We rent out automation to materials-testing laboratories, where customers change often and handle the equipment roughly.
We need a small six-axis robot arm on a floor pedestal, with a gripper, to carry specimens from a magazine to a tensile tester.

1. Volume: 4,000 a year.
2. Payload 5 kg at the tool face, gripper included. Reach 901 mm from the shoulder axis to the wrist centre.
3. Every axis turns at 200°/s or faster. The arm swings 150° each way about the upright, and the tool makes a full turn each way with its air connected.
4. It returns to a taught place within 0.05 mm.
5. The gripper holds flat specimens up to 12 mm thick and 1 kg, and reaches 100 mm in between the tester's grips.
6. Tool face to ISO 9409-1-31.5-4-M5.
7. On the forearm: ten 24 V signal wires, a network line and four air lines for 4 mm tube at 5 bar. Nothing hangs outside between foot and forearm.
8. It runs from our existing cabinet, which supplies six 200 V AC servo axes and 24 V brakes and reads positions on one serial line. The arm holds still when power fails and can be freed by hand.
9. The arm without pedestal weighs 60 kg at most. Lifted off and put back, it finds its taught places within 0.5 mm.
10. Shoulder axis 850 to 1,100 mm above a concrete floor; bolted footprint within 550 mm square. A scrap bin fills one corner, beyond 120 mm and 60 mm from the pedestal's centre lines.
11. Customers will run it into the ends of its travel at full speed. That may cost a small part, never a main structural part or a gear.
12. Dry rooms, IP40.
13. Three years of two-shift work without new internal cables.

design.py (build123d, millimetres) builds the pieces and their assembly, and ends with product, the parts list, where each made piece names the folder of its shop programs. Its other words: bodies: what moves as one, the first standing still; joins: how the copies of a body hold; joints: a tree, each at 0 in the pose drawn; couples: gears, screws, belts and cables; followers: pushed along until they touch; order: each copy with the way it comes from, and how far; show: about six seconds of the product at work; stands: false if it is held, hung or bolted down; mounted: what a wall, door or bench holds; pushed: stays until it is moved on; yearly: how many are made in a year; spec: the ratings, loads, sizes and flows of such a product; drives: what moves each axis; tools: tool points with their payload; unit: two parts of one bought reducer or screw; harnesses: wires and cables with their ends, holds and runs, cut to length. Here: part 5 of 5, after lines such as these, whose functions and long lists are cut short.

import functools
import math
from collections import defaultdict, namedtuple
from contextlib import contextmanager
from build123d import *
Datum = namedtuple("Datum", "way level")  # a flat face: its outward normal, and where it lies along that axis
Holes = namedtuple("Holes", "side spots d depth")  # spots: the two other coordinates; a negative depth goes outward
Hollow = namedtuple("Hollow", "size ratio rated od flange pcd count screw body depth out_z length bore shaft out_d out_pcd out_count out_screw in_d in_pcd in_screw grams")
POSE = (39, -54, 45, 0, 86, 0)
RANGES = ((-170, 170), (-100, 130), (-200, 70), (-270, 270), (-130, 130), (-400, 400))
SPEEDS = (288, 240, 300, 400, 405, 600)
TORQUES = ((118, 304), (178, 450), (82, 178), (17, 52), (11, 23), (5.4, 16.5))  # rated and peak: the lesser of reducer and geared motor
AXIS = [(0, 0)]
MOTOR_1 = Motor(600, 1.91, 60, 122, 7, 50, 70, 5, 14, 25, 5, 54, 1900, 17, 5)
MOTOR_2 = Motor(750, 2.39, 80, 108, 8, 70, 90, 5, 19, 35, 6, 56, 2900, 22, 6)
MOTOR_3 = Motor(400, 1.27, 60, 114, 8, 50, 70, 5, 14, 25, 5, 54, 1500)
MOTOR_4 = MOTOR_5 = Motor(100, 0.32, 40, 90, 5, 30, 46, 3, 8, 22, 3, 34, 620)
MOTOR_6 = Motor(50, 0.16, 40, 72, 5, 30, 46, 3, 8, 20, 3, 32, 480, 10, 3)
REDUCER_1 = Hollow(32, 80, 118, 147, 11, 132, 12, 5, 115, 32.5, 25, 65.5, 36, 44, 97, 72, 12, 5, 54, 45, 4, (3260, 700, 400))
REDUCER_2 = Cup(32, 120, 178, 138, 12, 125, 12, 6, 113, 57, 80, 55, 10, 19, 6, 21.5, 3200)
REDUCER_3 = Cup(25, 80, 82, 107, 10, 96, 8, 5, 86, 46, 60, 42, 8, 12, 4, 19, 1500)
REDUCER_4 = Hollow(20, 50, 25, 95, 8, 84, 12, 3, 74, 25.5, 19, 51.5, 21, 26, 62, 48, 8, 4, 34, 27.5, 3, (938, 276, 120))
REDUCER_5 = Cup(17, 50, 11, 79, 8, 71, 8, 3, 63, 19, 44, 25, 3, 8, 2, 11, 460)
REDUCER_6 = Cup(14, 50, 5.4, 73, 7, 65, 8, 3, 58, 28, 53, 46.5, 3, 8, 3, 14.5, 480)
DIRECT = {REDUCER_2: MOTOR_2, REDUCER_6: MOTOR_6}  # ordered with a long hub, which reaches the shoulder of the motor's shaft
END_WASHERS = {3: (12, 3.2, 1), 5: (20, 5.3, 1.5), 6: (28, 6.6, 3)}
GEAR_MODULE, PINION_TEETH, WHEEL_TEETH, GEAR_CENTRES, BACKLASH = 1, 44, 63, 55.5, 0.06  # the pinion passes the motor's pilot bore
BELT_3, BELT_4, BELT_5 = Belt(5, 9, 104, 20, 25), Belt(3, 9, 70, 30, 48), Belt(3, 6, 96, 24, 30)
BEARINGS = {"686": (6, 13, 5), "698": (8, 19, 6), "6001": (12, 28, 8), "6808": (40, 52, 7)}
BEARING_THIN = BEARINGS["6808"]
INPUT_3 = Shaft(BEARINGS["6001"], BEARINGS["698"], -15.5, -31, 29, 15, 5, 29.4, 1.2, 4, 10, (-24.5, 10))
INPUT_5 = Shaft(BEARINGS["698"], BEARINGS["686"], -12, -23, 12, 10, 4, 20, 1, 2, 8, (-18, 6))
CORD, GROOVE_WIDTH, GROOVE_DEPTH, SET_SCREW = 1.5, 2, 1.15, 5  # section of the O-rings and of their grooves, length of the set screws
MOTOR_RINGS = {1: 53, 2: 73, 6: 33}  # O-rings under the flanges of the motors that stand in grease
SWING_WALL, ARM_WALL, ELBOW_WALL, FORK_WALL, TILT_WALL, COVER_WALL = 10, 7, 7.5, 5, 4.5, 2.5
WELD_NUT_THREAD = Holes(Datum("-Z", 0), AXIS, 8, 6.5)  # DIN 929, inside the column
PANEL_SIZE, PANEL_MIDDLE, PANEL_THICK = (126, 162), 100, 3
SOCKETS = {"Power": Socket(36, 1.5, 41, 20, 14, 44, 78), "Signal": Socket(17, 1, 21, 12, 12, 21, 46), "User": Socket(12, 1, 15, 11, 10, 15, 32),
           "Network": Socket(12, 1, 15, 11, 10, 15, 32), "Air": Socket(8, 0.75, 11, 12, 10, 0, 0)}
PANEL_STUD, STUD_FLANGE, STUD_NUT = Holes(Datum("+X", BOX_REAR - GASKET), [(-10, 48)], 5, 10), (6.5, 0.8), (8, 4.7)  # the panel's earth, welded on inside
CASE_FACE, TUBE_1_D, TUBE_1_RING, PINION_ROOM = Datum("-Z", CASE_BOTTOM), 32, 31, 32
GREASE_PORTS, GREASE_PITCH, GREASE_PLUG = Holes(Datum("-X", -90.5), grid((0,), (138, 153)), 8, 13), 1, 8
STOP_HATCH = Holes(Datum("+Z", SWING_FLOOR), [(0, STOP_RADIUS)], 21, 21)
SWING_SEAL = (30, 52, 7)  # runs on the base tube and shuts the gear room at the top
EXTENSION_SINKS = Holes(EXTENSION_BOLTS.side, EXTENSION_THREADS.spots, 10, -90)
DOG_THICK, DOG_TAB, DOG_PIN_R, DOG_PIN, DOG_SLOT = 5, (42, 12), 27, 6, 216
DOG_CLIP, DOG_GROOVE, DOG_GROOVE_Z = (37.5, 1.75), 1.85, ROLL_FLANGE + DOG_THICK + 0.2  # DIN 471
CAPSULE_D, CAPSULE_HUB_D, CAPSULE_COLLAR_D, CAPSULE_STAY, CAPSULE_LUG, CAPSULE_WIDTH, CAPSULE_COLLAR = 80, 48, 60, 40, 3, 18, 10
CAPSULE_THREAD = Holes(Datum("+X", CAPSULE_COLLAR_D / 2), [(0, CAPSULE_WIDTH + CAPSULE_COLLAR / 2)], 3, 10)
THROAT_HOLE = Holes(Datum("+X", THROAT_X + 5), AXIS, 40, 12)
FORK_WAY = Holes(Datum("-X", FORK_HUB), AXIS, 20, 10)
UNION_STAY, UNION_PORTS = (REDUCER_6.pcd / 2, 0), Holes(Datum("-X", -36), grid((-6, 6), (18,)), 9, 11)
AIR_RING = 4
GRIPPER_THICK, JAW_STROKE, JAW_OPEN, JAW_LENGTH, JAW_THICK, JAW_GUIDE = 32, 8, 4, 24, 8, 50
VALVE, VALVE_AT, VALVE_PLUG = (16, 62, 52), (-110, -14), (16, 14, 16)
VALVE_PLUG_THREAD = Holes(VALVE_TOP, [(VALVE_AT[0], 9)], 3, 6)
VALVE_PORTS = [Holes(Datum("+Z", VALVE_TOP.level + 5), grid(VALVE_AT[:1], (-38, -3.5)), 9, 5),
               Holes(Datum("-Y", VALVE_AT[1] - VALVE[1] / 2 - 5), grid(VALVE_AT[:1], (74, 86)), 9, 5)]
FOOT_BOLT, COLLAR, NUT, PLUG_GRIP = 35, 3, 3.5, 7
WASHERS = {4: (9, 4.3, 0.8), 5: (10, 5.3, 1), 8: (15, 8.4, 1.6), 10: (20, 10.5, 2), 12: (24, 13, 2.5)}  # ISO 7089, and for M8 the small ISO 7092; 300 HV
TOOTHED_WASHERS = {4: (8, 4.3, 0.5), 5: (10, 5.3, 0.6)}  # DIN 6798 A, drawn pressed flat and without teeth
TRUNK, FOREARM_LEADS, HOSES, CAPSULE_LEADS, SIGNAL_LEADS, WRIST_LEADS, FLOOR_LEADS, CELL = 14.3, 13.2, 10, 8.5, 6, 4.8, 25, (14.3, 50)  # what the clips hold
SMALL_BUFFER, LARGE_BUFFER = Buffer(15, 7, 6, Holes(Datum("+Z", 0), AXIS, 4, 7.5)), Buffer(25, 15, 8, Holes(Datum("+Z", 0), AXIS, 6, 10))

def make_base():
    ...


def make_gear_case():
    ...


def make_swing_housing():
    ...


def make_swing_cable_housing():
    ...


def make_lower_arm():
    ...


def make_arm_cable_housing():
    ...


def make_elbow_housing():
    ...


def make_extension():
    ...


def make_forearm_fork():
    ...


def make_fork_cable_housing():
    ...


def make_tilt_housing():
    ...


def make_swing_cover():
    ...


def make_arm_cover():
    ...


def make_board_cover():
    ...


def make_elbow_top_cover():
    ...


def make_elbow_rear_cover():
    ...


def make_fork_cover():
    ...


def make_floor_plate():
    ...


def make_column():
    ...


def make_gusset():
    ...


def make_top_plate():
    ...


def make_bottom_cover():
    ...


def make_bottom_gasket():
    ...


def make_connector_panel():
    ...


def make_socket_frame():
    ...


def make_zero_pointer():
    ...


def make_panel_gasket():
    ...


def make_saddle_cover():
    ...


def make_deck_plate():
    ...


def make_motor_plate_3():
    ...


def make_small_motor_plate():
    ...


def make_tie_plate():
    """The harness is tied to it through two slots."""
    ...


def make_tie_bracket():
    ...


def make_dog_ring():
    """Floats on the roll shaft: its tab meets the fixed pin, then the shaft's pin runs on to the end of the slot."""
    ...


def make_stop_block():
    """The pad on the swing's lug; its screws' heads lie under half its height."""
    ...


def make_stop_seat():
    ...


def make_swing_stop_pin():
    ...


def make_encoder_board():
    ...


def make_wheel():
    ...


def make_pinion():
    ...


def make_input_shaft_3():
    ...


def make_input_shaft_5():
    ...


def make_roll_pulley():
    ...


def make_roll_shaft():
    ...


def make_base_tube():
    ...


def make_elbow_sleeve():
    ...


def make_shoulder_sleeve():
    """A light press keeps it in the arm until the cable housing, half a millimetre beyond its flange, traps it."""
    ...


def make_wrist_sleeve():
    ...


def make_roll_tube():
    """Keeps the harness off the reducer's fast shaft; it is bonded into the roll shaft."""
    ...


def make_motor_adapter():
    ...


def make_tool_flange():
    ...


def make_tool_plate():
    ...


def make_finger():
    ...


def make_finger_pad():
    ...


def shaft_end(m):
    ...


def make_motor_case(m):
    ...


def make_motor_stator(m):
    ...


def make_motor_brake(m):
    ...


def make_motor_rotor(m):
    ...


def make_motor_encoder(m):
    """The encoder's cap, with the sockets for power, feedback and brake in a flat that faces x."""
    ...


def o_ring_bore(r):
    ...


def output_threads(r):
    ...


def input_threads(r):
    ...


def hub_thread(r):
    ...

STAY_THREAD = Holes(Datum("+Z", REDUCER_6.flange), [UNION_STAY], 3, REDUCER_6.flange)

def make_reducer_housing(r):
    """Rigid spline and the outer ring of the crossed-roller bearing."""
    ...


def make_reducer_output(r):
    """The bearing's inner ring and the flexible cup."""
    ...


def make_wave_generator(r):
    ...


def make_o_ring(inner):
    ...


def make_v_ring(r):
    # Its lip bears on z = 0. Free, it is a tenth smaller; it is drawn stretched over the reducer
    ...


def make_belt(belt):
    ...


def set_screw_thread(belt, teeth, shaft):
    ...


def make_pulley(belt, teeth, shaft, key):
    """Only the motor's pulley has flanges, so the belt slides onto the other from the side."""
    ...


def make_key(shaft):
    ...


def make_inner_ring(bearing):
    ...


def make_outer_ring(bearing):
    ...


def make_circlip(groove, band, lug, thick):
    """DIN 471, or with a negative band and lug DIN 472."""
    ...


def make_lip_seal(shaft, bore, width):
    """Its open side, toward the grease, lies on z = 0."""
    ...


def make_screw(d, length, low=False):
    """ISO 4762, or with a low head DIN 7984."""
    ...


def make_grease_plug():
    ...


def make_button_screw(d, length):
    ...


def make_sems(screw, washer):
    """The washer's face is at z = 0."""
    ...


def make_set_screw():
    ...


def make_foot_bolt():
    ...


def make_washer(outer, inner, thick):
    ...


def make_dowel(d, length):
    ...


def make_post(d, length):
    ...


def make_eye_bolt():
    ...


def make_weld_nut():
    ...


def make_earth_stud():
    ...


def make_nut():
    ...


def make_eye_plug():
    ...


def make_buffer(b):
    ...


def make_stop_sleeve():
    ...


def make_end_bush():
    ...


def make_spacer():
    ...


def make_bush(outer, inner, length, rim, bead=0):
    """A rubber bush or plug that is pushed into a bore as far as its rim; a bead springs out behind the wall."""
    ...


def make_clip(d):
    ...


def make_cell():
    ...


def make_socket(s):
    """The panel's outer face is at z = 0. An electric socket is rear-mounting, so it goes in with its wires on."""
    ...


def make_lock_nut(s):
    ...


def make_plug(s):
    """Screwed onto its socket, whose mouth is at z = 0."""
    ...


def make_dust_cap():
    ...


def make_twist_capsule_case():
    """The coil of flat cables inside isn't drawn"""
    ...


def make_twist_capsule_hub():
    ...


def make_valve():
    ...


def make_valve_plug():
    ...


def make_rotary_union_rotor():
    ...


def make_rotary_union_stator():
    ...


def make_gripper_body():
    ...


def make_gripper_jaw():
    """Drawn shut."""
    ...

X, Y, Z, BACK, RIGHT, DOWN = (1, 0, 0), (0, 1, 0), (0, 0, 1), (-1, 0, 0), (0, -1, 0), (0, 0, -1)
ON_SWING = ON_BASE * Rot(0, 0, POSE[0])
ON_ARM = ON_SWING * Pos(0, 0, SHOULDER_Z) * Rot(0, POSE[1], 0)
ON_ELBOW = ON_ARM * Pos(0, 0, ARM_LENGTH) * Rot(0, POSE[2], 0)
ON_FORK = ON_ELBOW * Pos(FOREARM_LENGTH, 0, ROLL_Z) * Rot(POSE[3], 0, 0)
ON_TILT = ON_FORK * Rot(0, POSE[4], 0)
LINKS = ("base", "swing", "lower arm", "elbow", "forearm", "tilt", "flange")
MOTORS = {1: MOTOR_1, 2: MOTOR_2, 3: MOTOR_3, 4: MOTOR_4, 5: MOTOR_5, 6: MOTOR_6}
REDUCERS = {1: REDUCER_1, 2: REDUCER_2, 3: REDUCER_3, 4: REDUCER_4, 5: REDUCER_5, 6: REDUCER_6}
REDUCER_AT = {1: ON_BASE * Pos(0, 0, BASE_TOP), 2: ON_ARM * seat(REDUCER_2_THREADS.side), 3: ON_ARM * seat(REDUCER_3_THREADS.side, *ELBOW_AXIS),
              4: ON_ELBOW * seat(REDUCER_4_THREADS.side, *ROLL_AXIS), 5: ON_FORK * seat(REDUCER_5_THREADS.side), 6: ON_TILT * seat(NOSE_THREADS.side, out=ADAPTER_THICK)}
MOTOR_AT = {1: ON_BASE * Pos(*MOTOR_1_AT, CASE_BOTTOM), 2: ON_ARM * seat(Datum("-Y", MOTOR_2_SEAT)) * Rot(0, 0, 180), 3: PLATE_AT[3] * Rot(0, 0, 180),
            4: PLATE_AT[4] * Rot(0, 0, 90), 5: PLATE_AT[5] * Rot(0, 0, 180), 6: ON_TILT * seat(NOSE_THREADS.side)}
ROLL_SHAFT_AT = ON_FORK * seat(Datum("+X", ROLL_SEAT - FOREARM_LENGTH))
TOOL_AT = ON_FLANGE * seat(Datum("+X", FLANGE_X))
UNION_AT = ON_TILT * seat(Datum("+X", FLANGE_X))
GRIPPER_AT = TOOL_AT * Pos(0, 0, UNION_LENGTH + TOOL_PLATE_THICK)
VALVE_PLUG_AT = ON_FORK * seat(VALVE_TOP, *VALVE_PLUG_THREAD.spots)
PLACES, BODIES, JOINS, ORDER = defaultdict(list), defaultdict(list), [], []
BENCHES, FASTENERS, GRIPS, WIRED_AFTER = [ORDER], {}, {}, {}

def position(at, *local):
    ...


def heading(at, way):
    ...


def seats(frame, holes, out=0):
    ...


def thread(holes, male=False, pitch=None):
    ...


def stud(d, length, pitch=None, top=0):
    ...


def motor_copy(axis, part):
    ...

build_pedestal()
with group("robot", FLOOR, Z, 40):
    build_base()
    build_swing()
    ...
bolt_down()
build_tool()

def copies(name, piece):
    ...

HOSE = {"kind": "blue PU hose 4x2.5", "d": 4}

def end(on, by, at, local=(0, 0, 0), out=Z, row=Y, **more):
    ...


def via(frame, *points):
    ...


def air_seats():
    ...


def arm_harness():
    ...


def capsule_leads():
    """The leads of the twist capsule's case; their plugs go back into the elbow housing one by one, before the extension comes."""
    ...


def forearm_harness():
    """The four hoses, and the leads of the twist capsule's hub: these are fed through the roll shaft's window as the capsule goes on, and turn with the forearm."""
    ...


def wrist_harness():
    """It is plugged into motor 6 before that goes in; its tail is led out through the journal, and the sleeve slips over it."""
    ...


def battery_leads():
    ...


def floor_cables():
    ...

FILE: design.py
def tool_lines():
    found = []
    for k, y in enumerate((-34, 24)):  # supply and exhaust
        ends = {"Deck": end(f"Air socket-{k + 7}", "fitting", air_seats()[k + 6], (0, 0, SOCKETS["Air"].front)), "Valve": end("Valve-1", "fitting", seats(ON_FORK, VALVE_PORTS[0])[k])}
        found.append({"name": f"Valve hose {k + 1}", "ends": ends, "runs": [["Deck", 100 + 15 * k, *via(ON_FORK, (-140, y, 116)), "Valve"]], "cables": [{**HOSE, "from": "Deck", "to": "Valve"}]})
    for k in (0, 1):  # open and shut; without current the valve shuts the jaws
        ends = {"Valve": end("Valve-1", "fitting", seats(ON_FORK, VALVE_PORTS[1])[k]), "Union": end("Rotary union stator-1", "fitting", seats(UNION_AT, UNION_PORTS)[k])}
        found.append({"name": f"Gripper hose {k + 1}", "ends": ends, "cables": [{**HOSE, "from": "Valve", "to": "Union"}],
                      "runs": [["Valve", 285 + 15 * k, *via(ON_FORK, (-100, -88, 50 + 10 * k), (-30 + 10 * k, -90, -70)), "Union"]]})
    ends = {"Deck": end("User socket-2", "M12 12", PLACES["User plug"][0], (0, 0, SOCKETS["User"].reach), drawn="User plug-1"),
            "Coil": end("Valve plug-1", "mould", VALVE_PLUG_AT, (0, 0, VALVE_PLUG[2]))}
    found.append({"name": "Valve cable", "ends": ends, "runs": [["Deck", 70, *via(ON_FORK, (-122, 2, 134)), "Coil"]],
                  "cables": [{"kind": "2x0.14 cable", "d": 3, "from": "Deck", "to": "Coil", "cores": [["USER1", "1", "1", "brown", 0.05], ["USER2", "2", "2", "blue", 0.05]]}]})
    return found


# ---------------------------------------------------------------- The product

if __name__ == "__main__":
    assembly = Compound(children=[
        *copies("Floor plate", make_floor_plate()),  # Floor plate
        *copies("Column", make_column()),  # Column
        *copies("Gusset", make_gusset()),  # Gusset
        *copies("Top plate", make_top_plate()),  # Top plate
        *copies("Base", make_base()),  # Base
        *copies("Swing housing", make_swing_housing()),  # Swing housing
        *copies("Swing cable housing", make_swing_cable_housing()),  # Swing cable housing
        *copies("Lower arm", make_lower_arm()),  # Lower arm
        *copies("Arm cable housing", make_arm_cable_housing()),  # Arm cable housing
        *copies("Elbow housing", make_elbow_housing()),  # Elbow housing
        *copies("Extension", make_extension()),  # Extension
        *copies("Forearm fork", make_forearm_fork()),  # Forearm fork
        *copies("Fork cable housing", make_fork_cable_housing()),  # Fork cable housing
        *copies("Tilt housing", make_tilt_housing()),  # Tilt housing
        *copies("Gear case", make_gear_case()),  # Gear case
        *copies("Swing cover", make_swing_cover()),  # Swing cover
        *copies("Arm cover", make_arm_cover()),  # Arm cover
        *copies("Board cover", make_board_cover()),  # Board cover
        *copies("Elbow top cover", make_elbow_top_cover()),  # Elbow top cover
        *copies("Elbow rear cover", make_elbow_rear_cover()),  # Elbow rear cover
        *copies("Fork cover", make_fork_cover()),  # Fork cover
        *copies("Bottom cover", make_bottom_cover()),  # Bottom cover
        *copies("Connector panel", make_connector_panel()),  # Connector panel
        *copies("Saddle cover", make_saddle_cover()),  # Saddle cover
        *copies("Deck plate", make_deck_plate()),  # Deck plate
        *copies("Socket frame", make_socket_frame()),  # Socket frame
        *copies("Zero pointer", make_zero_pointer()),  # Zero pointer
        *copies("Motor plate 3", make_motor_plate_3()),  # Motor plate 3
        *copies("Small motor plate", make_small_motor_plate()),  # Small motor plate
        *copies("Dog ring", make_dog_ring()),  # Dog ring
        *copies("Finger", make_finger()),  # Finger
        *copies("Wheel", make_wheel()),  # Wheel
        *copies("Pinion", make_pinion()),  # Pinion
        *copies("Input shaft 3", make_input_shaft_3()),  # Input shaft 3
        *copies("Input shaft 5", make_input_shaft_5()),  # Input shaft 5
        *copies("Roll shaft", make_roll_shaft()),  # Roll shaft
        *copies("Tool flange", make_tool_flange()),  # Tool flange
        *copies("Roll pulley", make_roll_pulley()),  # Roll pulley
        *copies("Motor adapter", make_motor_adapter()),  # Motor adapter
        *copies("Tool plate", make_tool_plate()),  # Tool plate
        *copies("Base tube", make_base_tube()),  # Base tube
        *copies("Elbow sleeve", make_elbow_sleeve()),  # Elbow sleeve
        *copies("Shoulder sleeve", make_shoulder_sleeve()),  # Shoulder sleeve
        *copies("Wrist sleeve", make_wrist_sleeve()),  # Wrist sleeve
        *copies("Roll tube", make_roll_tube()),  # Roll tube
        *copies("Tie plate", make_tie_plate()),  # Tie plate
        *copies("Bottom gasket", make_bottom_gasket()),  # Bottom gasket
        *copies("Panel gasket", make_panel_gasket()),  # Panel gasket
        *copies("Finger pad", make_finger_pad()),  # Finger pad
        *copies("Stop block", make_stop_block()),  # Stop block
        *copies("Swing stop pin", make_swing_stop_pin()),  # Swing stop pin
        *copies("Encoder board", make_encoder_board()),  # Encoder board
        *copies("Stop seat", make_stop_seat()),  # Stop seat
        *copies("Tie bracket", make_tie_bracket()),  # Tie bracket
        *copies("Motor 600 W case", make_motor_case(MOTOR_1)),  # Motor 600 W case
        *copies("Motor 600 W stator", make_motor_stator(MOTOR_1)),  # Motor 600 W stator
        *copies("Motor 600 W rotor", make_motor_rotor(MOTOR_1)),  # Motor 600 W rotor
        *copies("Motor 600 W brake", make_motor_brake(MOTOR_1)),  # Motor 600 W brake
        *copies("Motor 600 W encoder", make_motor_encoder(MOTOR_1)),  # Motor 600 W encoder
        *copies("Motor 750 W case", make_motor_case(MOTOR_2)),  # Motor 750 W case
        *copies("Motor 750 W stator", make_motor_stator(MOTOR_2)),  # Motor 750 W stator
        *copies("Motor 750 W rotor", make_motor_rotor(MOTOR_2)),  # Motor 750 W rotor
        *copies("Motor 750 W brake", make_motor_brake(MOTOR_2)),  # Motor 750 W brake
        *copies("Motor 750 W encoder", make_motor_encoder(MOTOR_2)),  # Motor 750 W encoder
        *copies("Motor 400 W case", make_motor_case(MOTOR_3)),  # Motor 400 W case
        *copies("Motor 400 W stator", make_motor_stator(MOTOR_3)),  # Motor 400 W stator
        *copies("Motor 400 W rotor", make_motor_rotor(MOTOR_3)),  # Motor 400 W rotor
        *copies("Motor 400 W brake", make_motor_brake(MOTOR_3)),  # Motor 400 W brake
        *copies("Motor 400 W encoder", make_motor_encoder(MOTOR_3)),  # Motor 400 W encoder
        *copies("Motor 100 W case", make_motor_case(MOTOR_4)),  # Motor 100 W case
        *copies("Motor 100 W stator", make_motor_stator(MOTOR_4)),  # Motor 100 W stator
        *copies("Motor 100 W rotor", make_motor_rotor(MOTOR_4)),  # Motor 100 W rotor
        *copies("Motor 100 W brake", make_motor_brake(MOTOR_4)),  # Motor 100 W brake
        *copies("Motor 100 W encoder", make_motor_encoder(MOTOR_4)),  # Motor 100 W encoder
        *copies("Motor 50 W case", make_motor_case(MOTOR_6)),  # Motor 50 W case
        *copies("Motor 50 W stator", make_motor_stator(MOTOR_6)),  # Motor 50 W stator
        *copies("Motor 50 W rotor", make_motor_rotor(MOTOR_6)),  # Motor 50 W rotor
        *copies("Motor 50 W brake", make_motor_brake(MOTOR_6)),  # Motor 50 W brake
        *copies("Motor 50 W encoder", make_motor_encoder(MOTOR_6)),  # Motor 50 W encoder
        *copies("Reducer 1 housing", make_reducer_housing(REDUCER_1)),  # Reducer 1 housing
        *copies("Reducer 1 output", make_reducer_output(REDUCER_1)),  # Reducer 1 output
        *copies("Wave generator 1", make_wave_generator(REDUCER_1)),  # Wave generator 1
        *copies("O-ring 1", make_o_ring(o_ring_bore(REDUCER_1))),  # O-ring 1
        *copies("Reducer 2 housing", make_reducer_housing(REDUCER_2)),  # Reducer 2 housing
        *copies("Reducer 2 output", make_reducer_output(REDUCER_2)),  # Reducer 2 output
        *copies("Wave generator 2", make_wave_generator(REDUCER_2)),  # Wave generator 2
        *copies("O-ring 2", make_o_ring(o_ring_bore(REDUCER_2))),  # O-ring 2
        *copies("Reducer 3 housing", make_reducer_housing(REDUCER_3)),  # Reducer 3 housing
        *copies("Reducer 3 output", make_reducer_output(REDUCER_3)),  # Reducer 3 output
        *copies("Wave generator 3", make_wave_generator(REDUCER_3)),  # Wave generator 3
        *copies("O-ring 3", make_o_ring(o_ring_bore(REDUCER_3))),  # O-ring 3
        *copies("Reducer 4 housing", make_reducer_housing(REDUCER_4)),  # Reducer 4 housing
        *copies("Reducer 4 output", make_reducer_output(REDUCER_4)),  # Reducer 4 output
        *copies("Wave generator 4", make_wave_generator(REDUCER_4)),  # Wave generator 4
        *copies("O-ring 4", make_o_ring(o_ring_bore(REDUCER_4))),  # O-ring 4
        *copies("Reducer 5 housing", make_reducer_housing(REDUCER_5)),  # Reducer 5 housing
        *copies("Reducer 5 output", make_reducer_output(REDUCER_5)),  # Reducer 5 output

        *copies("Wave generator 5", make_wave_generator(REDUCER_5)),  # Wave generator 5
        *copies("O-ring 5", make_o_ring(o_ring_bore(REDUCER_5))),  # O-ring 5
        *copies("Reducer 6 housing", make_reducer_housing(REDUCER_6)),  # Reducer 6 housing
        *copies("Reducer 6 output", make_reducer_output(REDUCER_6)),  # Reducer 6 output
        *copies("Wave generator 6", make_wave_generator(REDUCER_6)),  # Wave generator 6
        *copies("O-ring 6", make_o_ring(o_ring_bore(REDUCER_6))),  # O-ring 6
        *copies("V-ring 1", make_v_ring(REDUCER_1)),  # V-ring 1
        *copies("V-ring 2", make_v_ring(REDUCER_2)),  # V-ring 2
        *copies("V-ring 3", make_v_ring(REDUCER_3)),  # V-ring 3
        *copies("Belt 3", make_belt(BELT_3)),  # Belt 3
        *copies("Motor pulley 3", make_pulley(BELT_3, BELT_3.small, MOTOR_3.shaft, MOTOR_3.key)),  # Motor pulley 3
        *copies("Input pulley 3", make_pulley(BELT_3, BELT_3.large, REDUCER_3.shaft, REDUCER_3.key)),  # Input pulley 3
        *copies("Belt 4", make_belt(BELT_4)),  # Belt 4
        *copies("Motor pulley 4", make_pulley(BELT_4, BELT_4.small, MOTOR_4.shaft, MOTOR_4.key)),  # Motor pulley 4
        *copies("Belt 5", make_belt(BELT_5)),  # Belt 5
        *copies("Motor pulley 5", make_pulley(BELT_5, BELT_5.small, MOTOR_5.shaft, MOTOR_5.key)),  # Motor pulley 5
        *copies("Input pulley 5", make_pulley(BELT_5, BELT_5.large, REDUCER_5.shaft, REDUCER_5.key)),  # Input pulley 5
        *copies("Power socket", make_socket(SOCKETS["Power"])),  # Power socket
        *copies("Lock nut M36", make_lock_nut(SOCKETS["Power"])),  # Lock nut M36
        *copies("Power plug", make_plug(SOCKETS["Power"])),  # Power plug
        *copies("Signal socket", make_socket(SOCKETS["Signal"])),  # Signal socket
        *copies("Lock nut M17", make_lock_nut(SOCKETS["Signal"])),  # Lock nut M17
        *copies("Signal plug", make_plug(SOCKETS["Signal"])),  # Signal plug
        *copies("User socket", make_socket(SOCKETS["User"])),  # User socket
        *copies("Lock nut M12", make_lock_nut(SOCKETS["User"])),  # Lock nut M12
        *copies("User plug", make_plug(SOCKETS["User"])),  # User plug
        *copies("Network socket", make_socket(SOCKETS["Network"])),  # Network socket
        *copies("Network plug", make_plug(SOCKETS["Network"])),  # Network plug
        *copies("Air socket", make_socket(SOCKETS["Air"])),  # Air socket
        *copies("Lock nut M8", make_lock_nut(SOCKETS["Air"])),  # Lock nut M8
        *copies("Bearing 686 outer ring", make_outer_ring(BEARINGS["686"])),  # Bearing 686 outer ring
        *copies("Bearing 686 inner ring", make_inner_ring(BEARINGS["686"])),  # Bearing 686 inner ring
        *copies("Bearing 698 outer ring", make_outer_ring(BEARINGS["698"])),  # Bearing 698 outer ring
        *copies("Bearing 698 inner ring", make_inner_ring(BEARINGS["698"])),  # Bearing 698 inner ring
        *copies("Bearing 6001 outer ring", make_outer_ring(BEARINGS["6001"])),  # Bearing 6001 outer ring
        *copies("Bearing 6001 inner ring", make_inner_ring(BEARINGS["6001"])),  # Bearing 6001 inner ring
        *copies("Bearing 6808 outer ring", make_outer_ring(BEARING_THIN)),  # Bearing 6808 outer ring
        *copies("Bearing 6808 inner ring", make_inner_ring(BEARING_THIN)),  # Bearing 6808 inner ring
        *copies("Dowel 4x12", make_dowel(4, 12)),  # Dowel 4x12
        *copies("Dowel 5x10", make_dowel(5, 10)),  # Dowel 5x10
        *copies("Dowel 6x20", make_dowel(6, 20)),  # Dowel 6x20
        *copies("Stop pin 6x16", make_dowel(6, 16)),  # Stop pin 6x16
        *copies("Stop pin 8x20", make_dowel(8, 20)),  # Stop pin 8x20
        *copies("Washer M8", make_washer(*WASHERS[8])),  # Washer M8
        *copies("Washer M10", make_washer(*WASHERS[10])),  # Washer M10
        *copies("Washer M12", make_washer(*WASHERS[12])),  # Washer M12
        *copies("End washer M3", make_washer(*END_WASHERS[3])),  # End washer M3
        *copies("End washer M5", make_washer(*END_WASHERS[5])),  # End washer M5
        *copies("End washer M6", make_washer(*END_WASHERS[6])),  # End washer M6
        *copies("Toothed washer M5", make_washer(*TOOTHED_WASHERS[5])),  # Toothed washer M5
        *copies("Key 4", make_key(INPUT_3)),  # Key 4
        *copies("Key 2", make_key(INPUT_5)),  # Key 2
        *copies("P-clip 13", make_clip(FOREARM_LEADS)),  # P-clip 13
        *copies("P-clip 10", make_clip(HOSES)),  # P-clip 10
        *copies("P-clip 8", make_clip(CAPSULE_LEADS)),  # P-clip 8
        *copies("P-clip 6", make_clip(SIGNAL_LEADS)),  # P-clip 6
        *copies("P-clip 5", make_clip(WRIST_LEADS)),  # P-clip 5
        *copies("P-clip 25", make_clip(FLOOR_LEADS)),  # P-clip 25
        *copies("P-clip 14", make_clip(TRUNK)),  # P-clip 14
        *copies("Button screw M5x8", make_button_screw(5, 8)),  # Button screw M5x8
        *copies("Screw M5x20", make_screw(5, 20)),  # Screw M5x20
        *copies("Screw M4x12", make_screw(4, 12)),  # Screw M4x12
        *copies("Button screw M3x8", make_button_screw(3, 8)),  # Button screw M3x8
        *copies("Screw M5x20 with washer", make_sems(make_screw(5, 20), WASHERS[5])),  # Screw M5x20 with washer
        *copies("Screw M4x16 with washer", make_sems(make_screw(4, 16), WASHERS[4])),  # Screw M4x16 with washer
        *copies("Button screw M5x12 with washer", make_sems(make_button_screw(5, 12), WASHERS[5])),  # Button screw M5x12 with washer
        *copies("Screw M5x10 with toothed washer", make_sems(make_screw(5, 10), TOOTHED_WASHERS[5])),  # Screw M5x10 with toothed washer
        *copies("Button screw M5x8 with toothed washer", make_sems(make_button_screw(5, 8), TOOTHED_WASHERS[5])),  # Button screw M5x8 with toothed washer
        *copies("Button screw M4x6 with toothed washer", make_sems(make_button_screw(4, 6), TOOTHED_WASHERS[4])),  # Button screw M4x6 with toothed washer
        *copies("Button screw M5x12", make_button_screw(5, 12)),  # Button screw M5x12
        *copies("Low screw M3x6", make_screw(3, 6, True)),  # Low screw M3x6
        *copies("Screw M5x16", make_screw(5, 16)),  # Screw M5x16
        *copies("Screw M6x30", make_screw(6, 30)),  # Screw M6x30
        *copies("Screw M8x20", make_screw(8, 20)),  # Screw M8x20
        *copies("Screw M6x16", make_screw(6, 16)),  # Screw M6x16
        *copies("Button screw M4x8", make_button_screw(4, 8)),  # Button screw M4x8
        *copies("Screw M6x25", make_screw(6, 25)),  # Screw M6x25
        *copies("Standoff M3x40", make_post(3, CAPSULE_STAY)),  # Standoff M3x40
        *copies("Screw M5x14", make_screw(5, 14)),  # Screw M5x14
        *copies("Standoff M3x8", make_post(3, 8)),  # Standoff M3x8
        *copies("Screw M10x30", make_screw(10, 30)),  # Screw M10x30
        *copies("Standoff M5x10", make_post(5, 10)),  # Standoff M5x10
        *copies("Screw M8x25", make_screw(8, 25)),  # Screw M8x25
        *copies("Screw M3x16", make_screw(3, 16)),  # Screw M3x16
        *copies("Screw M3x8", make_screw(3, 8)),  # Screw M3x8
        *copies("Screw M4x16", make_screw(4, 16)),  # Screw M4x16
        *copies("Screw M3x12", make_screw(3, 12)),  # Screw M3x12
        *copies("Screw M3x10", make_screw(3, 10)),  # Screw M3x10
        *copies("Screw M3x18", make_screw(3, 18)),  # Screw M3x18
        *copies("Standoff M5x15", make_post(5, 15)),  # Standoff M5x15
        *copies("Standoff M5x35", make_post(5, 35)),  # Standoff M5x35
        *copies("Button screw M4x10", make_button_screw(4, 10)),  # Button screw M4x10
        *copies("Standoff M3x35", make_post(3, 35)),  # Standoff M3x35
        *copies("Screw M5x55", make_screw(5, 55)),  # Screw M5x55
        *copies("Screw M5x35", make_screw(5, 35)),  # Screw M5x35
        *copies("Screw M3x30", make_screw(3, 30)),  # Screw M3x30
        *copies("Set screw", make_set_screw()),  # Set screw
        *copies("Foot bolt", make_foot_bolt()),  # Foot bolt
        *copies("Air O-ring", make_o_ring(AIR_RING)),  # Air O-ring
        *copies("O-ring 31x1.5", make_o_ring(TUBE_1_RING)),  # O-ring 31x1.5
        *copies("O-ring 53x1.5", make_o_ring(MOTOR_RINGS[1])),  # O-ring 53x1.5
        *copies("O-ring 73x1.5", make_o_ring(MOTOR_RINGS[2])),  # O-ring 73x1.5
        *copies("O-ring 33x1.5", make_o_ring(MOTOR_RINGS[6])),  # O-ring 33x1.5
        *copies("Grease plug", make_grease_plug()),  # Grease plug
        *copies("Weld nut", make_weld_nut()),  # Weld nut
        *copies("Earth stud", make_earth_stud()),  # Earth stud
        *copies("Nut M5", make_nut()),  # Nut M5
        *copies("Spacer", make_spacer()),  # Spacer
        *copies("Circlip 19", make_circlip(INPUT_5.groove, -2.2, -4.1, INPUT_5.clip)),  # Circlip 19
        *copies("Circlip 28", make_circlip(INPUT_3.groove, -2.9, -4.8, INPUT_3.clip)),  # Circlip 28
        *copies("Circlip 40", make_circlip(DOG_CLIP[0], 4.4, 6, DOG_CLIP[1])),  # Circlip 40
        *copies("Dust cap", make_dust_cap()),  # Dust cap
        *copies("Lip seal", make_lip_seal(*BEARING_THIN[:2], 5)),  # Lip seal
        *copies("Swing seal", make_lip_seal(*SWING_SEAL)),  # Swing seal
        *copies("Input seal 3", make_lip_seal(INPUT_3.collar, INPUT_3.bearing[1], INPUT_3.seal)),  # Input seal 3
        *copies("Input seal 5", make_lip_seal(INPUT_5.collar, INPUT_5.bearing[1], INPUT_5.seal)),  # Input seal 5
        *copies("Eye bolt", make_eye_bolt()),  # Eye bolt
        *copies("Eye plug", make_eye_plug()),  # Eye plug
        *copies("Buffer", make_buffer(SMALL_BUFFER)),  # Buffer
        *copies("Large buffer", make_buffer(LARGE_BUFFER)),  # Large buffer
        *copies("Stop sleeve", make_stop_sleeve()),  # Stop sleeve
        *copies("End bush", make_end_bush()),  # End bush
        *copies("Hatch plug", make_bush(STOP_HATCH.d, 0, 8, 23)),  # Hatch plug
        *copies("Cable bush", make_bush(FORK_WAY.d, FOREARM_LEADS, 7, 22)),  # Cable bush
        *copies("Throat plug", make_bush(THROAT_HOLE.d, 0, FORK_WALL, 44, 0.6)),  # Throat plug
        *copies("Well plug", make_bush(EXTENSION_SINKS.d, 0, 6, 13)),  # Well plug
        *copies("Twist capsule case", make_twist_capsule_case()),  # Twist capsule case
        *copies("Twist capsule hub", make_twist_capsule_hub()),  # Twist capsule hub
        *copies("Battery", make_cell()),  # Battery
        *copies("Valve", make_valve()),  # Valve
        *copies("Valve plug", make_valve_plug()),  # Valve plug
        *copies("Rotary union rotor", make_rotary_union_rotor()),  # Rotary union rotor
        *copies("Rotary union stator", make_rotary_union_stator()),  # Rotary union stator
        *copies("Gripper body", make_gripper_body()),  # Gripper body
        *copies("Gripper jaw", make_gripper_jaw()),  # Gripper jaw
    ])


def made(material, finish, *names):
    return {name: {"folder": name.lower().replace(" ", "_"), "material": material, "finish": finish} for name in names}


def unit(name, material, finish, grams=None, threads=None):
    return {"bought": name, "material": material, "finish": finish, **({"grams": grams} if grams else {}), **({"threads": threads} if threads else {})}


def motor_pieces(m):
    name = f"AC servomotor {m.watts} W 200 V, {m.torque} N m, 6000 rpm, frame {m.square}, with shaft seal, 24 V brake and absolute encoder"
    parts = (("case", "aluminium", "black paint", 0.17), ("stator", "steel", "copper", 0.42), ("rotor", "steel", "steel", 0.19), ("brake", "steel", "steel", 0.18),
             ("encoder", "plastic", "black plastic", 0.04))
    return {f"Motor {m.watts} W {part}": unit(name, material, finish, round(share * m.grams), m.end and part == "rotor" and thread(shaft_end(m)))
            for part, material, finish, share in parts}


def reducer_pieces(axis, r):
    hollow = isinstance(r, Hollow)
    style = "hollow shaft" if hollow else {2: "high-torque cup", 3: "high-torque cup", 5: "flat cup"}.get(axis, "cup")
    name = f"strain wave reducer, {style} unit size {r.size}, {r.ratio}:1, {r.rated} N m, with crossed-roller bearing"
    grams = r.grams if hollow else [round(share * r.grams) for share in (0.68, 0.2, 0.12)]
    return {f"Reducer {axis} housing": unit(name, "steel", "blackened steel", grams[0], r is REDUCER_6 and thread(STAY_THREAD)),
            f"Reducer {axis} output": unit(name, "steel", "steel", grams[1], thread(output_threads(r))),
            f"Wave generator {axis}": unit(name, "steel", "steel", grams[2], r not in DIRECT and thread(input_threads(r) if hollow else hub_thread(r))),
            f"O-ring {axis}": {"bought": f"ORING {o_ring_bore(r)}x{CORD}"}}


def belt_pieces(axis, belt, *pulleys):
    name = f"timing belt HTD {belt.pitch}M, {belt.width} wide, endless, {belt.pitch * belt.teeth} long, {belt.teeth} teeth"
    found = {f"Belt {axis}": {**unit(name, "rubber", "black rubber"), "flexible": True}}
    for kind, teeth, shaft in pulleys:
        found[f"{kind} pulley {axis}"] = unit(f"timing pulley HTD {belt.pitch}M, {teeth} teeth, {belt.width} mm belt, no hub, bore {shaft}, keyway, {'two' if kind == 'Motor' else 'no'} flanges",
                                              "aluminium", "aluminium", threads=thread(set_screw_thread(belt, teeth, shaft)))
    return found


def socket_pieces(kind, name, finish):
    s = SOCKETS[kind]
    found = {f"{kind} socket": unit(name, "brass", finish, threads=stud(s.thread, s.rear, s.pitch)),
             f"Lock nut M{s.thread}": unit(f"panel lock nut M{s.thread}x{s.pitch}", "brass", "nickel", threads=thread(Holes(Datum("+Z", NUT), AXIS, s.thread, NUT), pitch=s.pitch))}
    if s.plug:
        found[f"{kind} socket"] = unit(f"{name}, rear-mounting", "brass", "nickel", 3 * s.thread - 22, stud(s.thread, s.front + PANEL_THICK, s.pitch, s.front))
        found[f"{kind} plug"] = unit(name.replace("panel socket", "cable plug"), "zinc", finish, 7 * s.plug - 85, thread(Holes(Datum("+Z", 0), AXIS, s.thread, PLUG_GRIP), pitch=s.pitch))
    return found


PIECES = {
    **made("mild steel S235", "white paint", "Floor plate", "Column", "Gusset", "Top plate"),
    # The castings go out to a heat treater for temper T6 before they are machined; that is no step of this shop
    **made("aluminium A356", "white paint", "Base", "Swing housing", "Swing cable housing", "Lower arm", "Arm cable housing", "Elbow housing", "Extension", "Forearm fork",
           "Fork cable housing", "Tilt housing"),
    **made("aluminium A356", "aluminium", "Gear case"),
    **made("PC-ABS", "white plastic", "Swing cover", "Arm cover", "Board cover", "Elbow top cover", "Elbow rear cover", "Fork cover"),
    **made("steel DC01", "white paint", "Bottom cover", "Connector panel", "Saddle cover", "Deck plate"),
    **made("mild steel S235", "blackened steel", "Socket frame", "Zero pointer", "Motor plate 3", "Small motor plate"),
    **made("steel C45", "blackened steel", "Dog ring"),
    **made("aluminium 6061-T6", "black anodised aluminium", "Finger"),
    # The gears are cut from toughened bar and not quenched after; they go out to be nitrided and honed, which are no steps of this shop
    **made("alloy steel 42CrMo4", "steel", "Wheel", "Pinion"),
    **made("steel C45", "blackened steel", "Swing stop pin", "Input shaft 3", "Input shaft 5", "Roll shaft"),
    **made("stainless steel 303", "stainless steel", "Tool flange"),
    **made("aluminium 6061-T6", "aluminium", "Roll pulley", "Motor adapter", "Tool plate"),
    **made("acetal (POM)", "white plastic", "Base tube", "Shoulder sleeve", "Elbow sleeve", "Tie plate"),
    **made("stainless steel 304", "stainless steel", "Roll tube"),
    **made("rubber NBR", "black rubber", "Bottom gasket", "Panel gasket", "Finger pad"),
    **made("rubber", "white plastic", "Stop block"),  # millable polyurethane, 90 Shore A
    **made("FR4", "green", "Encoder board"),
    **made("alloy steel 42CrMo4", "blackened steel", "Stop seat"),
    **made("steel DC01", "zinc steel", "Tie bracket"),
    **made("acetal (POM)", "white plastic", "Wrist sleeve"),
    **{name: piece for m in MOTORS.values() for name, piece in motor_pieces(m).items()},
    **{name: piece for axis, r in REDUCERS.items() for name, piece in reducer_pieces(axis, r).items()},
    **{f"V-ring {axis}": unit(f"V-ring seal for {REDUCERS[axis].body} mm, slim, NBR", "rubber", "black rubber") for axis in (1, 2, 3)},
    **belt_pieces(3, BELT_3, ("Motor", BELT_3.small, MOTOR_3.shaft), ("Input", BELT_3.large, REDUCER_3.shaft)),
    **belt_pieces(4, BELT_4, ("Motor", BELT_4.small, MOTOR_4.shaft)),
    **belt_pieces(5, BELT_5, ("Motor", BELT_5.small, MOTOR_5.shaft), ("Input", BELT_5.large, REDUCER_5.shaft)),
    **socket_pieces("Power", "circular panel socket, 48 poles, 10 A 400 V", "nickel"),
    **socket_pieces("Signal", "circular panel socket M17, 8 poles", "nickel"),
    **socket_pieces("User", "circular panel socket M12, 12 poles", "black plastic"),
    **socket_pieces("Network", "circular panel socket M12, D-coded, 4 poles", "black plastic"),
    **socket_pieces("Air", "push-in bulkhead union for 4 mm tube, 10 bar", "#2f6fd0 plastic"),
    # Balls and seals aren't drawn
    **{f"Bearing {name} {ring} ring": unit("ball bearing {}-2RS, {} x {} x {}".format(name, *size), "bearing steel", "ground steel", share * grams)
       for (name, size), grams in zip(BEARINGS.items(), (2.6, 7, 22, 34)) for ring, share in (("outer", 0.75), ("inner", 0.25))},
    **{f"Dowel {size}": {"bought": f"ISO2338 {size}"} for size in ("5x10", "6x20")},
    **{f"{kind} {d}x{length}": unit(f"hardened dowel pin {d} m6 x {length}, steel, ISO 8734", "hardened steel, 60 HRC", "ground steel")
       for kind, d, length in (("Dowel", 4, 12), ("Stop pin", 6, 16), ("Stop pin", 8, 20))},
    **{f"Washer M{d}": {"bought": f"ISO7089 M{d}"} for d in (10, 12)},
    "Washer M8": unit("small plain washer 8.4 x 15 x 1.6, steel 300 HV, ISO 7092", "steel", "zinc steel"),
    **{f"Key {s.key}": unit(f"parallel key DIN6885 A {s.key} x {s.key} x {s.key_length}, steel C45", "steel C45", "bright steel") for s in (INPUT_3, INPUT_5)},
    **{f"P-clip {round(d)}": unit(f"P-clip for {round(d)} mm, rubber-lined steel", "steel", "zinc steel", 3 + round(d / 3))
       for d in (TRUNK, FOREARM_LEADS, HOSES, CAPSULE_LEADS, SIGNAL_LEADS, WRIST_LEADS, FLOOR_LEADS)},
    **FASTENERS,
    "Set screw": {"bought": "ISO4026 M3x5"},
    "Foot bolt": {"bought": f"ISO4017 M12x{FOOT_BOLT}", "finish": "zinc steel"},
    "Air O-ring": {"bought": f"ORING {AIR_RING}x{CORD}"},
    **{f"O-ring {d}x{CORD}": {"bought": f"ORING {d}x{CORD}"} for d in (TUBE_1_RING, *MOTOR_RINGS.values())},
    "Grease plug": unit("taper screw plug DIN906 M8x1, steel, hexagon socket 4", "mild steel S235", "blackened steel", 2.5, stud(GREASE_PORTS.d, GREASE_PLUG, GREASE_PITCH)),
    **{f"End washer M{d}": unit("large washer {1} x {0} x {2}, steel".format(*size), "steel", "zinc steel") for d, size in END_WASHERS.items()},
    "Toothed washer M5": unit("serrated lock washer DIN 6798 A, {1} x {0} x {2}".format(*TOOTHED_WASHERS[5]), "spring steel", "zinc steel"),
    "Earth stud": unit("weld stud M5 x 10, ISO 13918 PT", "mild steel S235", "steel", threads=stud(PANEL_STUD.d, PANEL_STUD.depth - STUD_FLANGE[1], top=PANEL_STUD.depth)),
    "Nut M5": {"bought": "ISO4032 M5", "finish": "zinc steel"},
    "Weld nut": unit("hexagon weld nut DIN 929 M8", "mild steel S235", "steel", threads=thread(WELD_NUT_THREAD)),
    "Spacer": unit("spacer sleeve 8 x 5.3 x 4, steel", "steel", "zinc steel"),
    **{f"Circlip {s.bearing[1]}": unit(f"bore circlip DIN 472 {s.bearing[1]} x {s.clip}", "spring steel", "blackened steel") for s in (INPUT_3, INPUT_5)},
    "Circlip 40": unit("shaft circlip DIN 471 40 x 1.75", "spring steel", "blackened steel"),
    "Dust cap": unit("dust cap for an M12 socket", "PA6", "black plastic", threads=thread(Holes(Datum("+Z", 0), AXIS, 12, PLUG_GRIP), pitch=1)),
    "Lip seal": unit("rotary shaft seal 40 x 52 x 5, NBR", "rubber", "black rubber"),
    "Swing seal": unit("rotary shaft seal {} x {} x {}, NBR".format(*SWING_SEAL), "rubber", "black rubber"),
    **{f"Input seal {k}": unit(f"rotary shaft seal {s.collar} x {s.bearing[1]} x {s.seal}, NBR", "rubber", "black rubber") for k, s in ((3, INPUT_3), (5, INPUT_5))},
    "Eye bolt": unit("eye bolt DIN 580 M8", "steel", "zinc steel", threads=stud(8, 13)),
    "Eye plug": unit("screw plug M8, flat head 24, PA", "PA6", "white plastic", threads=stud(8, 10)),
    **{name: unit(f"stop buffer {b.d} x {b.height}, polyurethane rubber 90 Shore A, stud M{b.thread.d}", "rubber", "black rubber", grams, stud(b.thread.d, b.stud))
       for name, b, grams in (("Buffer", SMALL_BUFFER, 3), ("Large buffer", LARGE_BUFFER, 16))},
    "Stop sleeve": unit("buffer sleeve 20 x 25 for a 12 mm pin, polyurethane rubber 90 Shore A", "rubber", "black rubber"),
    "End bush": unit("end bush for a 20 mm cable tube, PA", "PA6", "black plastic"),
    "Hatch plug": unit("blanking plug 21, TPE", "rubber", "black rubber"),
    "Cable bush": unit("split cable bush 20 x 13, NBR", "rubber", "black rubber"),
    "Throat plug": unit("blanking plug 40, TPE", "rubber", "white plastic"),
    "Well plug": unit("blanking plug 10, TPE", "rubber", "white plastic"),
    **{f"Twist capsule {part}": unit("flat-cable twist capsule, bore 40, 300 degrees each way, 10 power ways 3 A 400 V, 34 signal ways, with leads", "PA6", "black plastic", grams, threads)
       for part, grams, threads in (("case", 55, None), ("hub", 30, thread(CAPSULE_THREAD)))},
    "Battery": unit("lithium thionyl chloride cell AA 3.6 V 2.4 Ah, primary, with leads", "steel", "#6a3fa0 plastic", 18),
    "Valve": unit("5/2 solenoid valve 24 V 1 W, 4 mm push-in ports, 8 bar", "aluminium", "#23407c paint", 85, thread(VALVE_PLUG_THREAD)),
    "Valve plug": unit("valve plug with captive screw M3, 24 V", "PA6", "#c0281e plastic", 5, stud(3, 5)),
    "Rotary union rotor": unit("two-way pneumatic rotary union for ISO 9409-1-31.5, 8 bar", "aluminium", "aluminium", 210),
    "Rotary union stator": unit("two-way pneumatic rotary union for ISO 9409-1-31.5, 8 bar", "aluminium", "aluminium", 80),
    "Gripper body": unit("pneumatic gripper cylinder, parallel, double-acting, long roller guides, 8 mm a jaw, 120 N at 6 bar", "aluminium", "dark grey paint", 290),
    "Gripper jaw": unit("pneumatic gripper cylinder, parallel, double-acting, long roller guides, 8 mm a jaw, 120 N at 6 bar", "steel", "blackened steel", 45),
}

AXES = ((ON_SWING, Z), (ON_ARM, Y), (ON_ELBOW, Y), (ROLL_SHAFT_AT, Z), (ON_TILT, Y), (TOOL_AT, Z))
CARRIERS = dict(zip(MOTORS, ("base", "lower arm", "lower arm", "elbow", "forearm", "tilt")))


def hinge(name, on, moves, at, axis, **more):
    return {"name": name, "type": "hinge", "on": on, "moves": moves, "at": position(at), "axis": heading(*AXES[axis - 1]), **more}


def pose(*angles, grip=0):
    return {**{f"axis {k + 1}": angle - POSE[k] for k, angle in enumerate(angles)}, "left jaw": grip, "right jaw": grip}


product = {
    "name": "Six-axis industrial arm, 5 kg at 901 mm, on a pedestal",
    "yearly": 4000,
    "pieces": PIECES,
    "bodies": dict(BODIES),
    "joins": JOINS,
    # The controller keeps the ranges; axes 1 to 4 meet a stop within two degrees more.
    "joints": [
        *(hinge(f"axis {k}", LINKS[k - 1], LINKS[k], AXES[k - 1][0], k, range=[end - POSE[k - 1] for end in RANGES[k - 1]]) for k in MOTORS),
        *(hinge(f"input {k}", CARRIERS[k], f"input {k}", REDUCER_AT[k], k) for k in (1, 3, 4, 5)),
        *(hinge(f"rotor {k}", CARRIERS[k], f"rotor {k}", MOTOR_AT[k], k) for k in MOTORS),
        hinge("dog", "forearm", "dog", ROLL_SHAFT_AT, 4, range=[-DOG_SLOT / 2, DOG_SLOT / 2]),
        *({"name": jaw, "type": "slide", "on": "flange", "moves": jaw, "at": position(GRIPPER_AT), "axis": heading(GRIPPER_AT, way), "range": [-JAW_OPEN, JAW_STROKE - JAW_OPEN]}
          for jaw, way in (("left jaw", X), ("right jaw", BACK))),
    ],
    "couples": [
        *({"follows": f"{'rotor' if k in (2, 6) else 'input'} {k}", "drive": f"axis {k}", "ratio": r.ratio if k == 2 else -r.ratio,
           "between": [f"Wave generator {k}-1", f"Reducer {k} output-1"], "unit": True} for k, r in REDUCERS.items()),
        {"follows": "rotor 1", "drive": "input 1", "ratio": -WHEEL_TEETH / PINION_TEETH, "between": ["Pinion-1", "Wheel-1"]},
        *({"follows": f"rotor {k}", "drive": f"input {k}", "between": [f"Motor pulley {k}-1", large], "belt": f"Belt {k}-1"}
          for k, large in ((3, "Input pulley 3-1"), (4, "Roll pulley-1"), (5, "Input pulley 5-1"))),
    ],
    "followers": [{"joint": "dog", "between": ["Dog ring-1", "Stop pin 8x20-1"], "pushed": True}],
    "drives": [
        *({"joint": f"axis {k}", "by": [motor_copy(k, "stator"), motor_copy(k, "rotor")], "rated": TORQUES[k - 1][0], "peak": TORQUES[k - 1][1], "speed": SPEEDS[k - 1], "brake": True}
          for k in MOTORS),
        *({"joint": jaw, "by": ["Gripper body-1", f"Gripper jaw-{k}"], "rated": 100, "peak": 100, "speed": 100} for k, jaw in ((1, "left jaw"), (2, "right jaw"))),
    ],
    "tools": [{"on": "Tool flange-1", "at": position(TOOL_AT), "payload_kg": 5}],
    "harnesses": [arm_harness(), capsule_leads(), forearm_harness(), wrist_harness(), battery_leads(), floor_cables(), *tool_lines()],
    "order": ORDER,
    "show": [{"move": pose(-70, 15, 25, 0, 50, 0, grip=4), "seconds": 1.5}, {"move": pose(-70, 25, 12, 0, 53, 0, grip=-2), "seconds": 0.7},
             {"move": pose(20, -25, 25, 45, 70, 45, grip=-2), "seconds": 1}, {"move": pose(110, 30, -15, 90, 75, 90, grip=-2), "seconds": 1.3},
             {"move": pose(110, 30, -15, 90, 75, 90, grip=4), "seconds": 0.4}, {"move": pose(*POSE), "seconds": 1.3}],
    "stands": False,
    "mounted": ["Floor plate-1"],
    "spec": {"grams": 54000 + 47500 + 1500, "ip": 40},
}
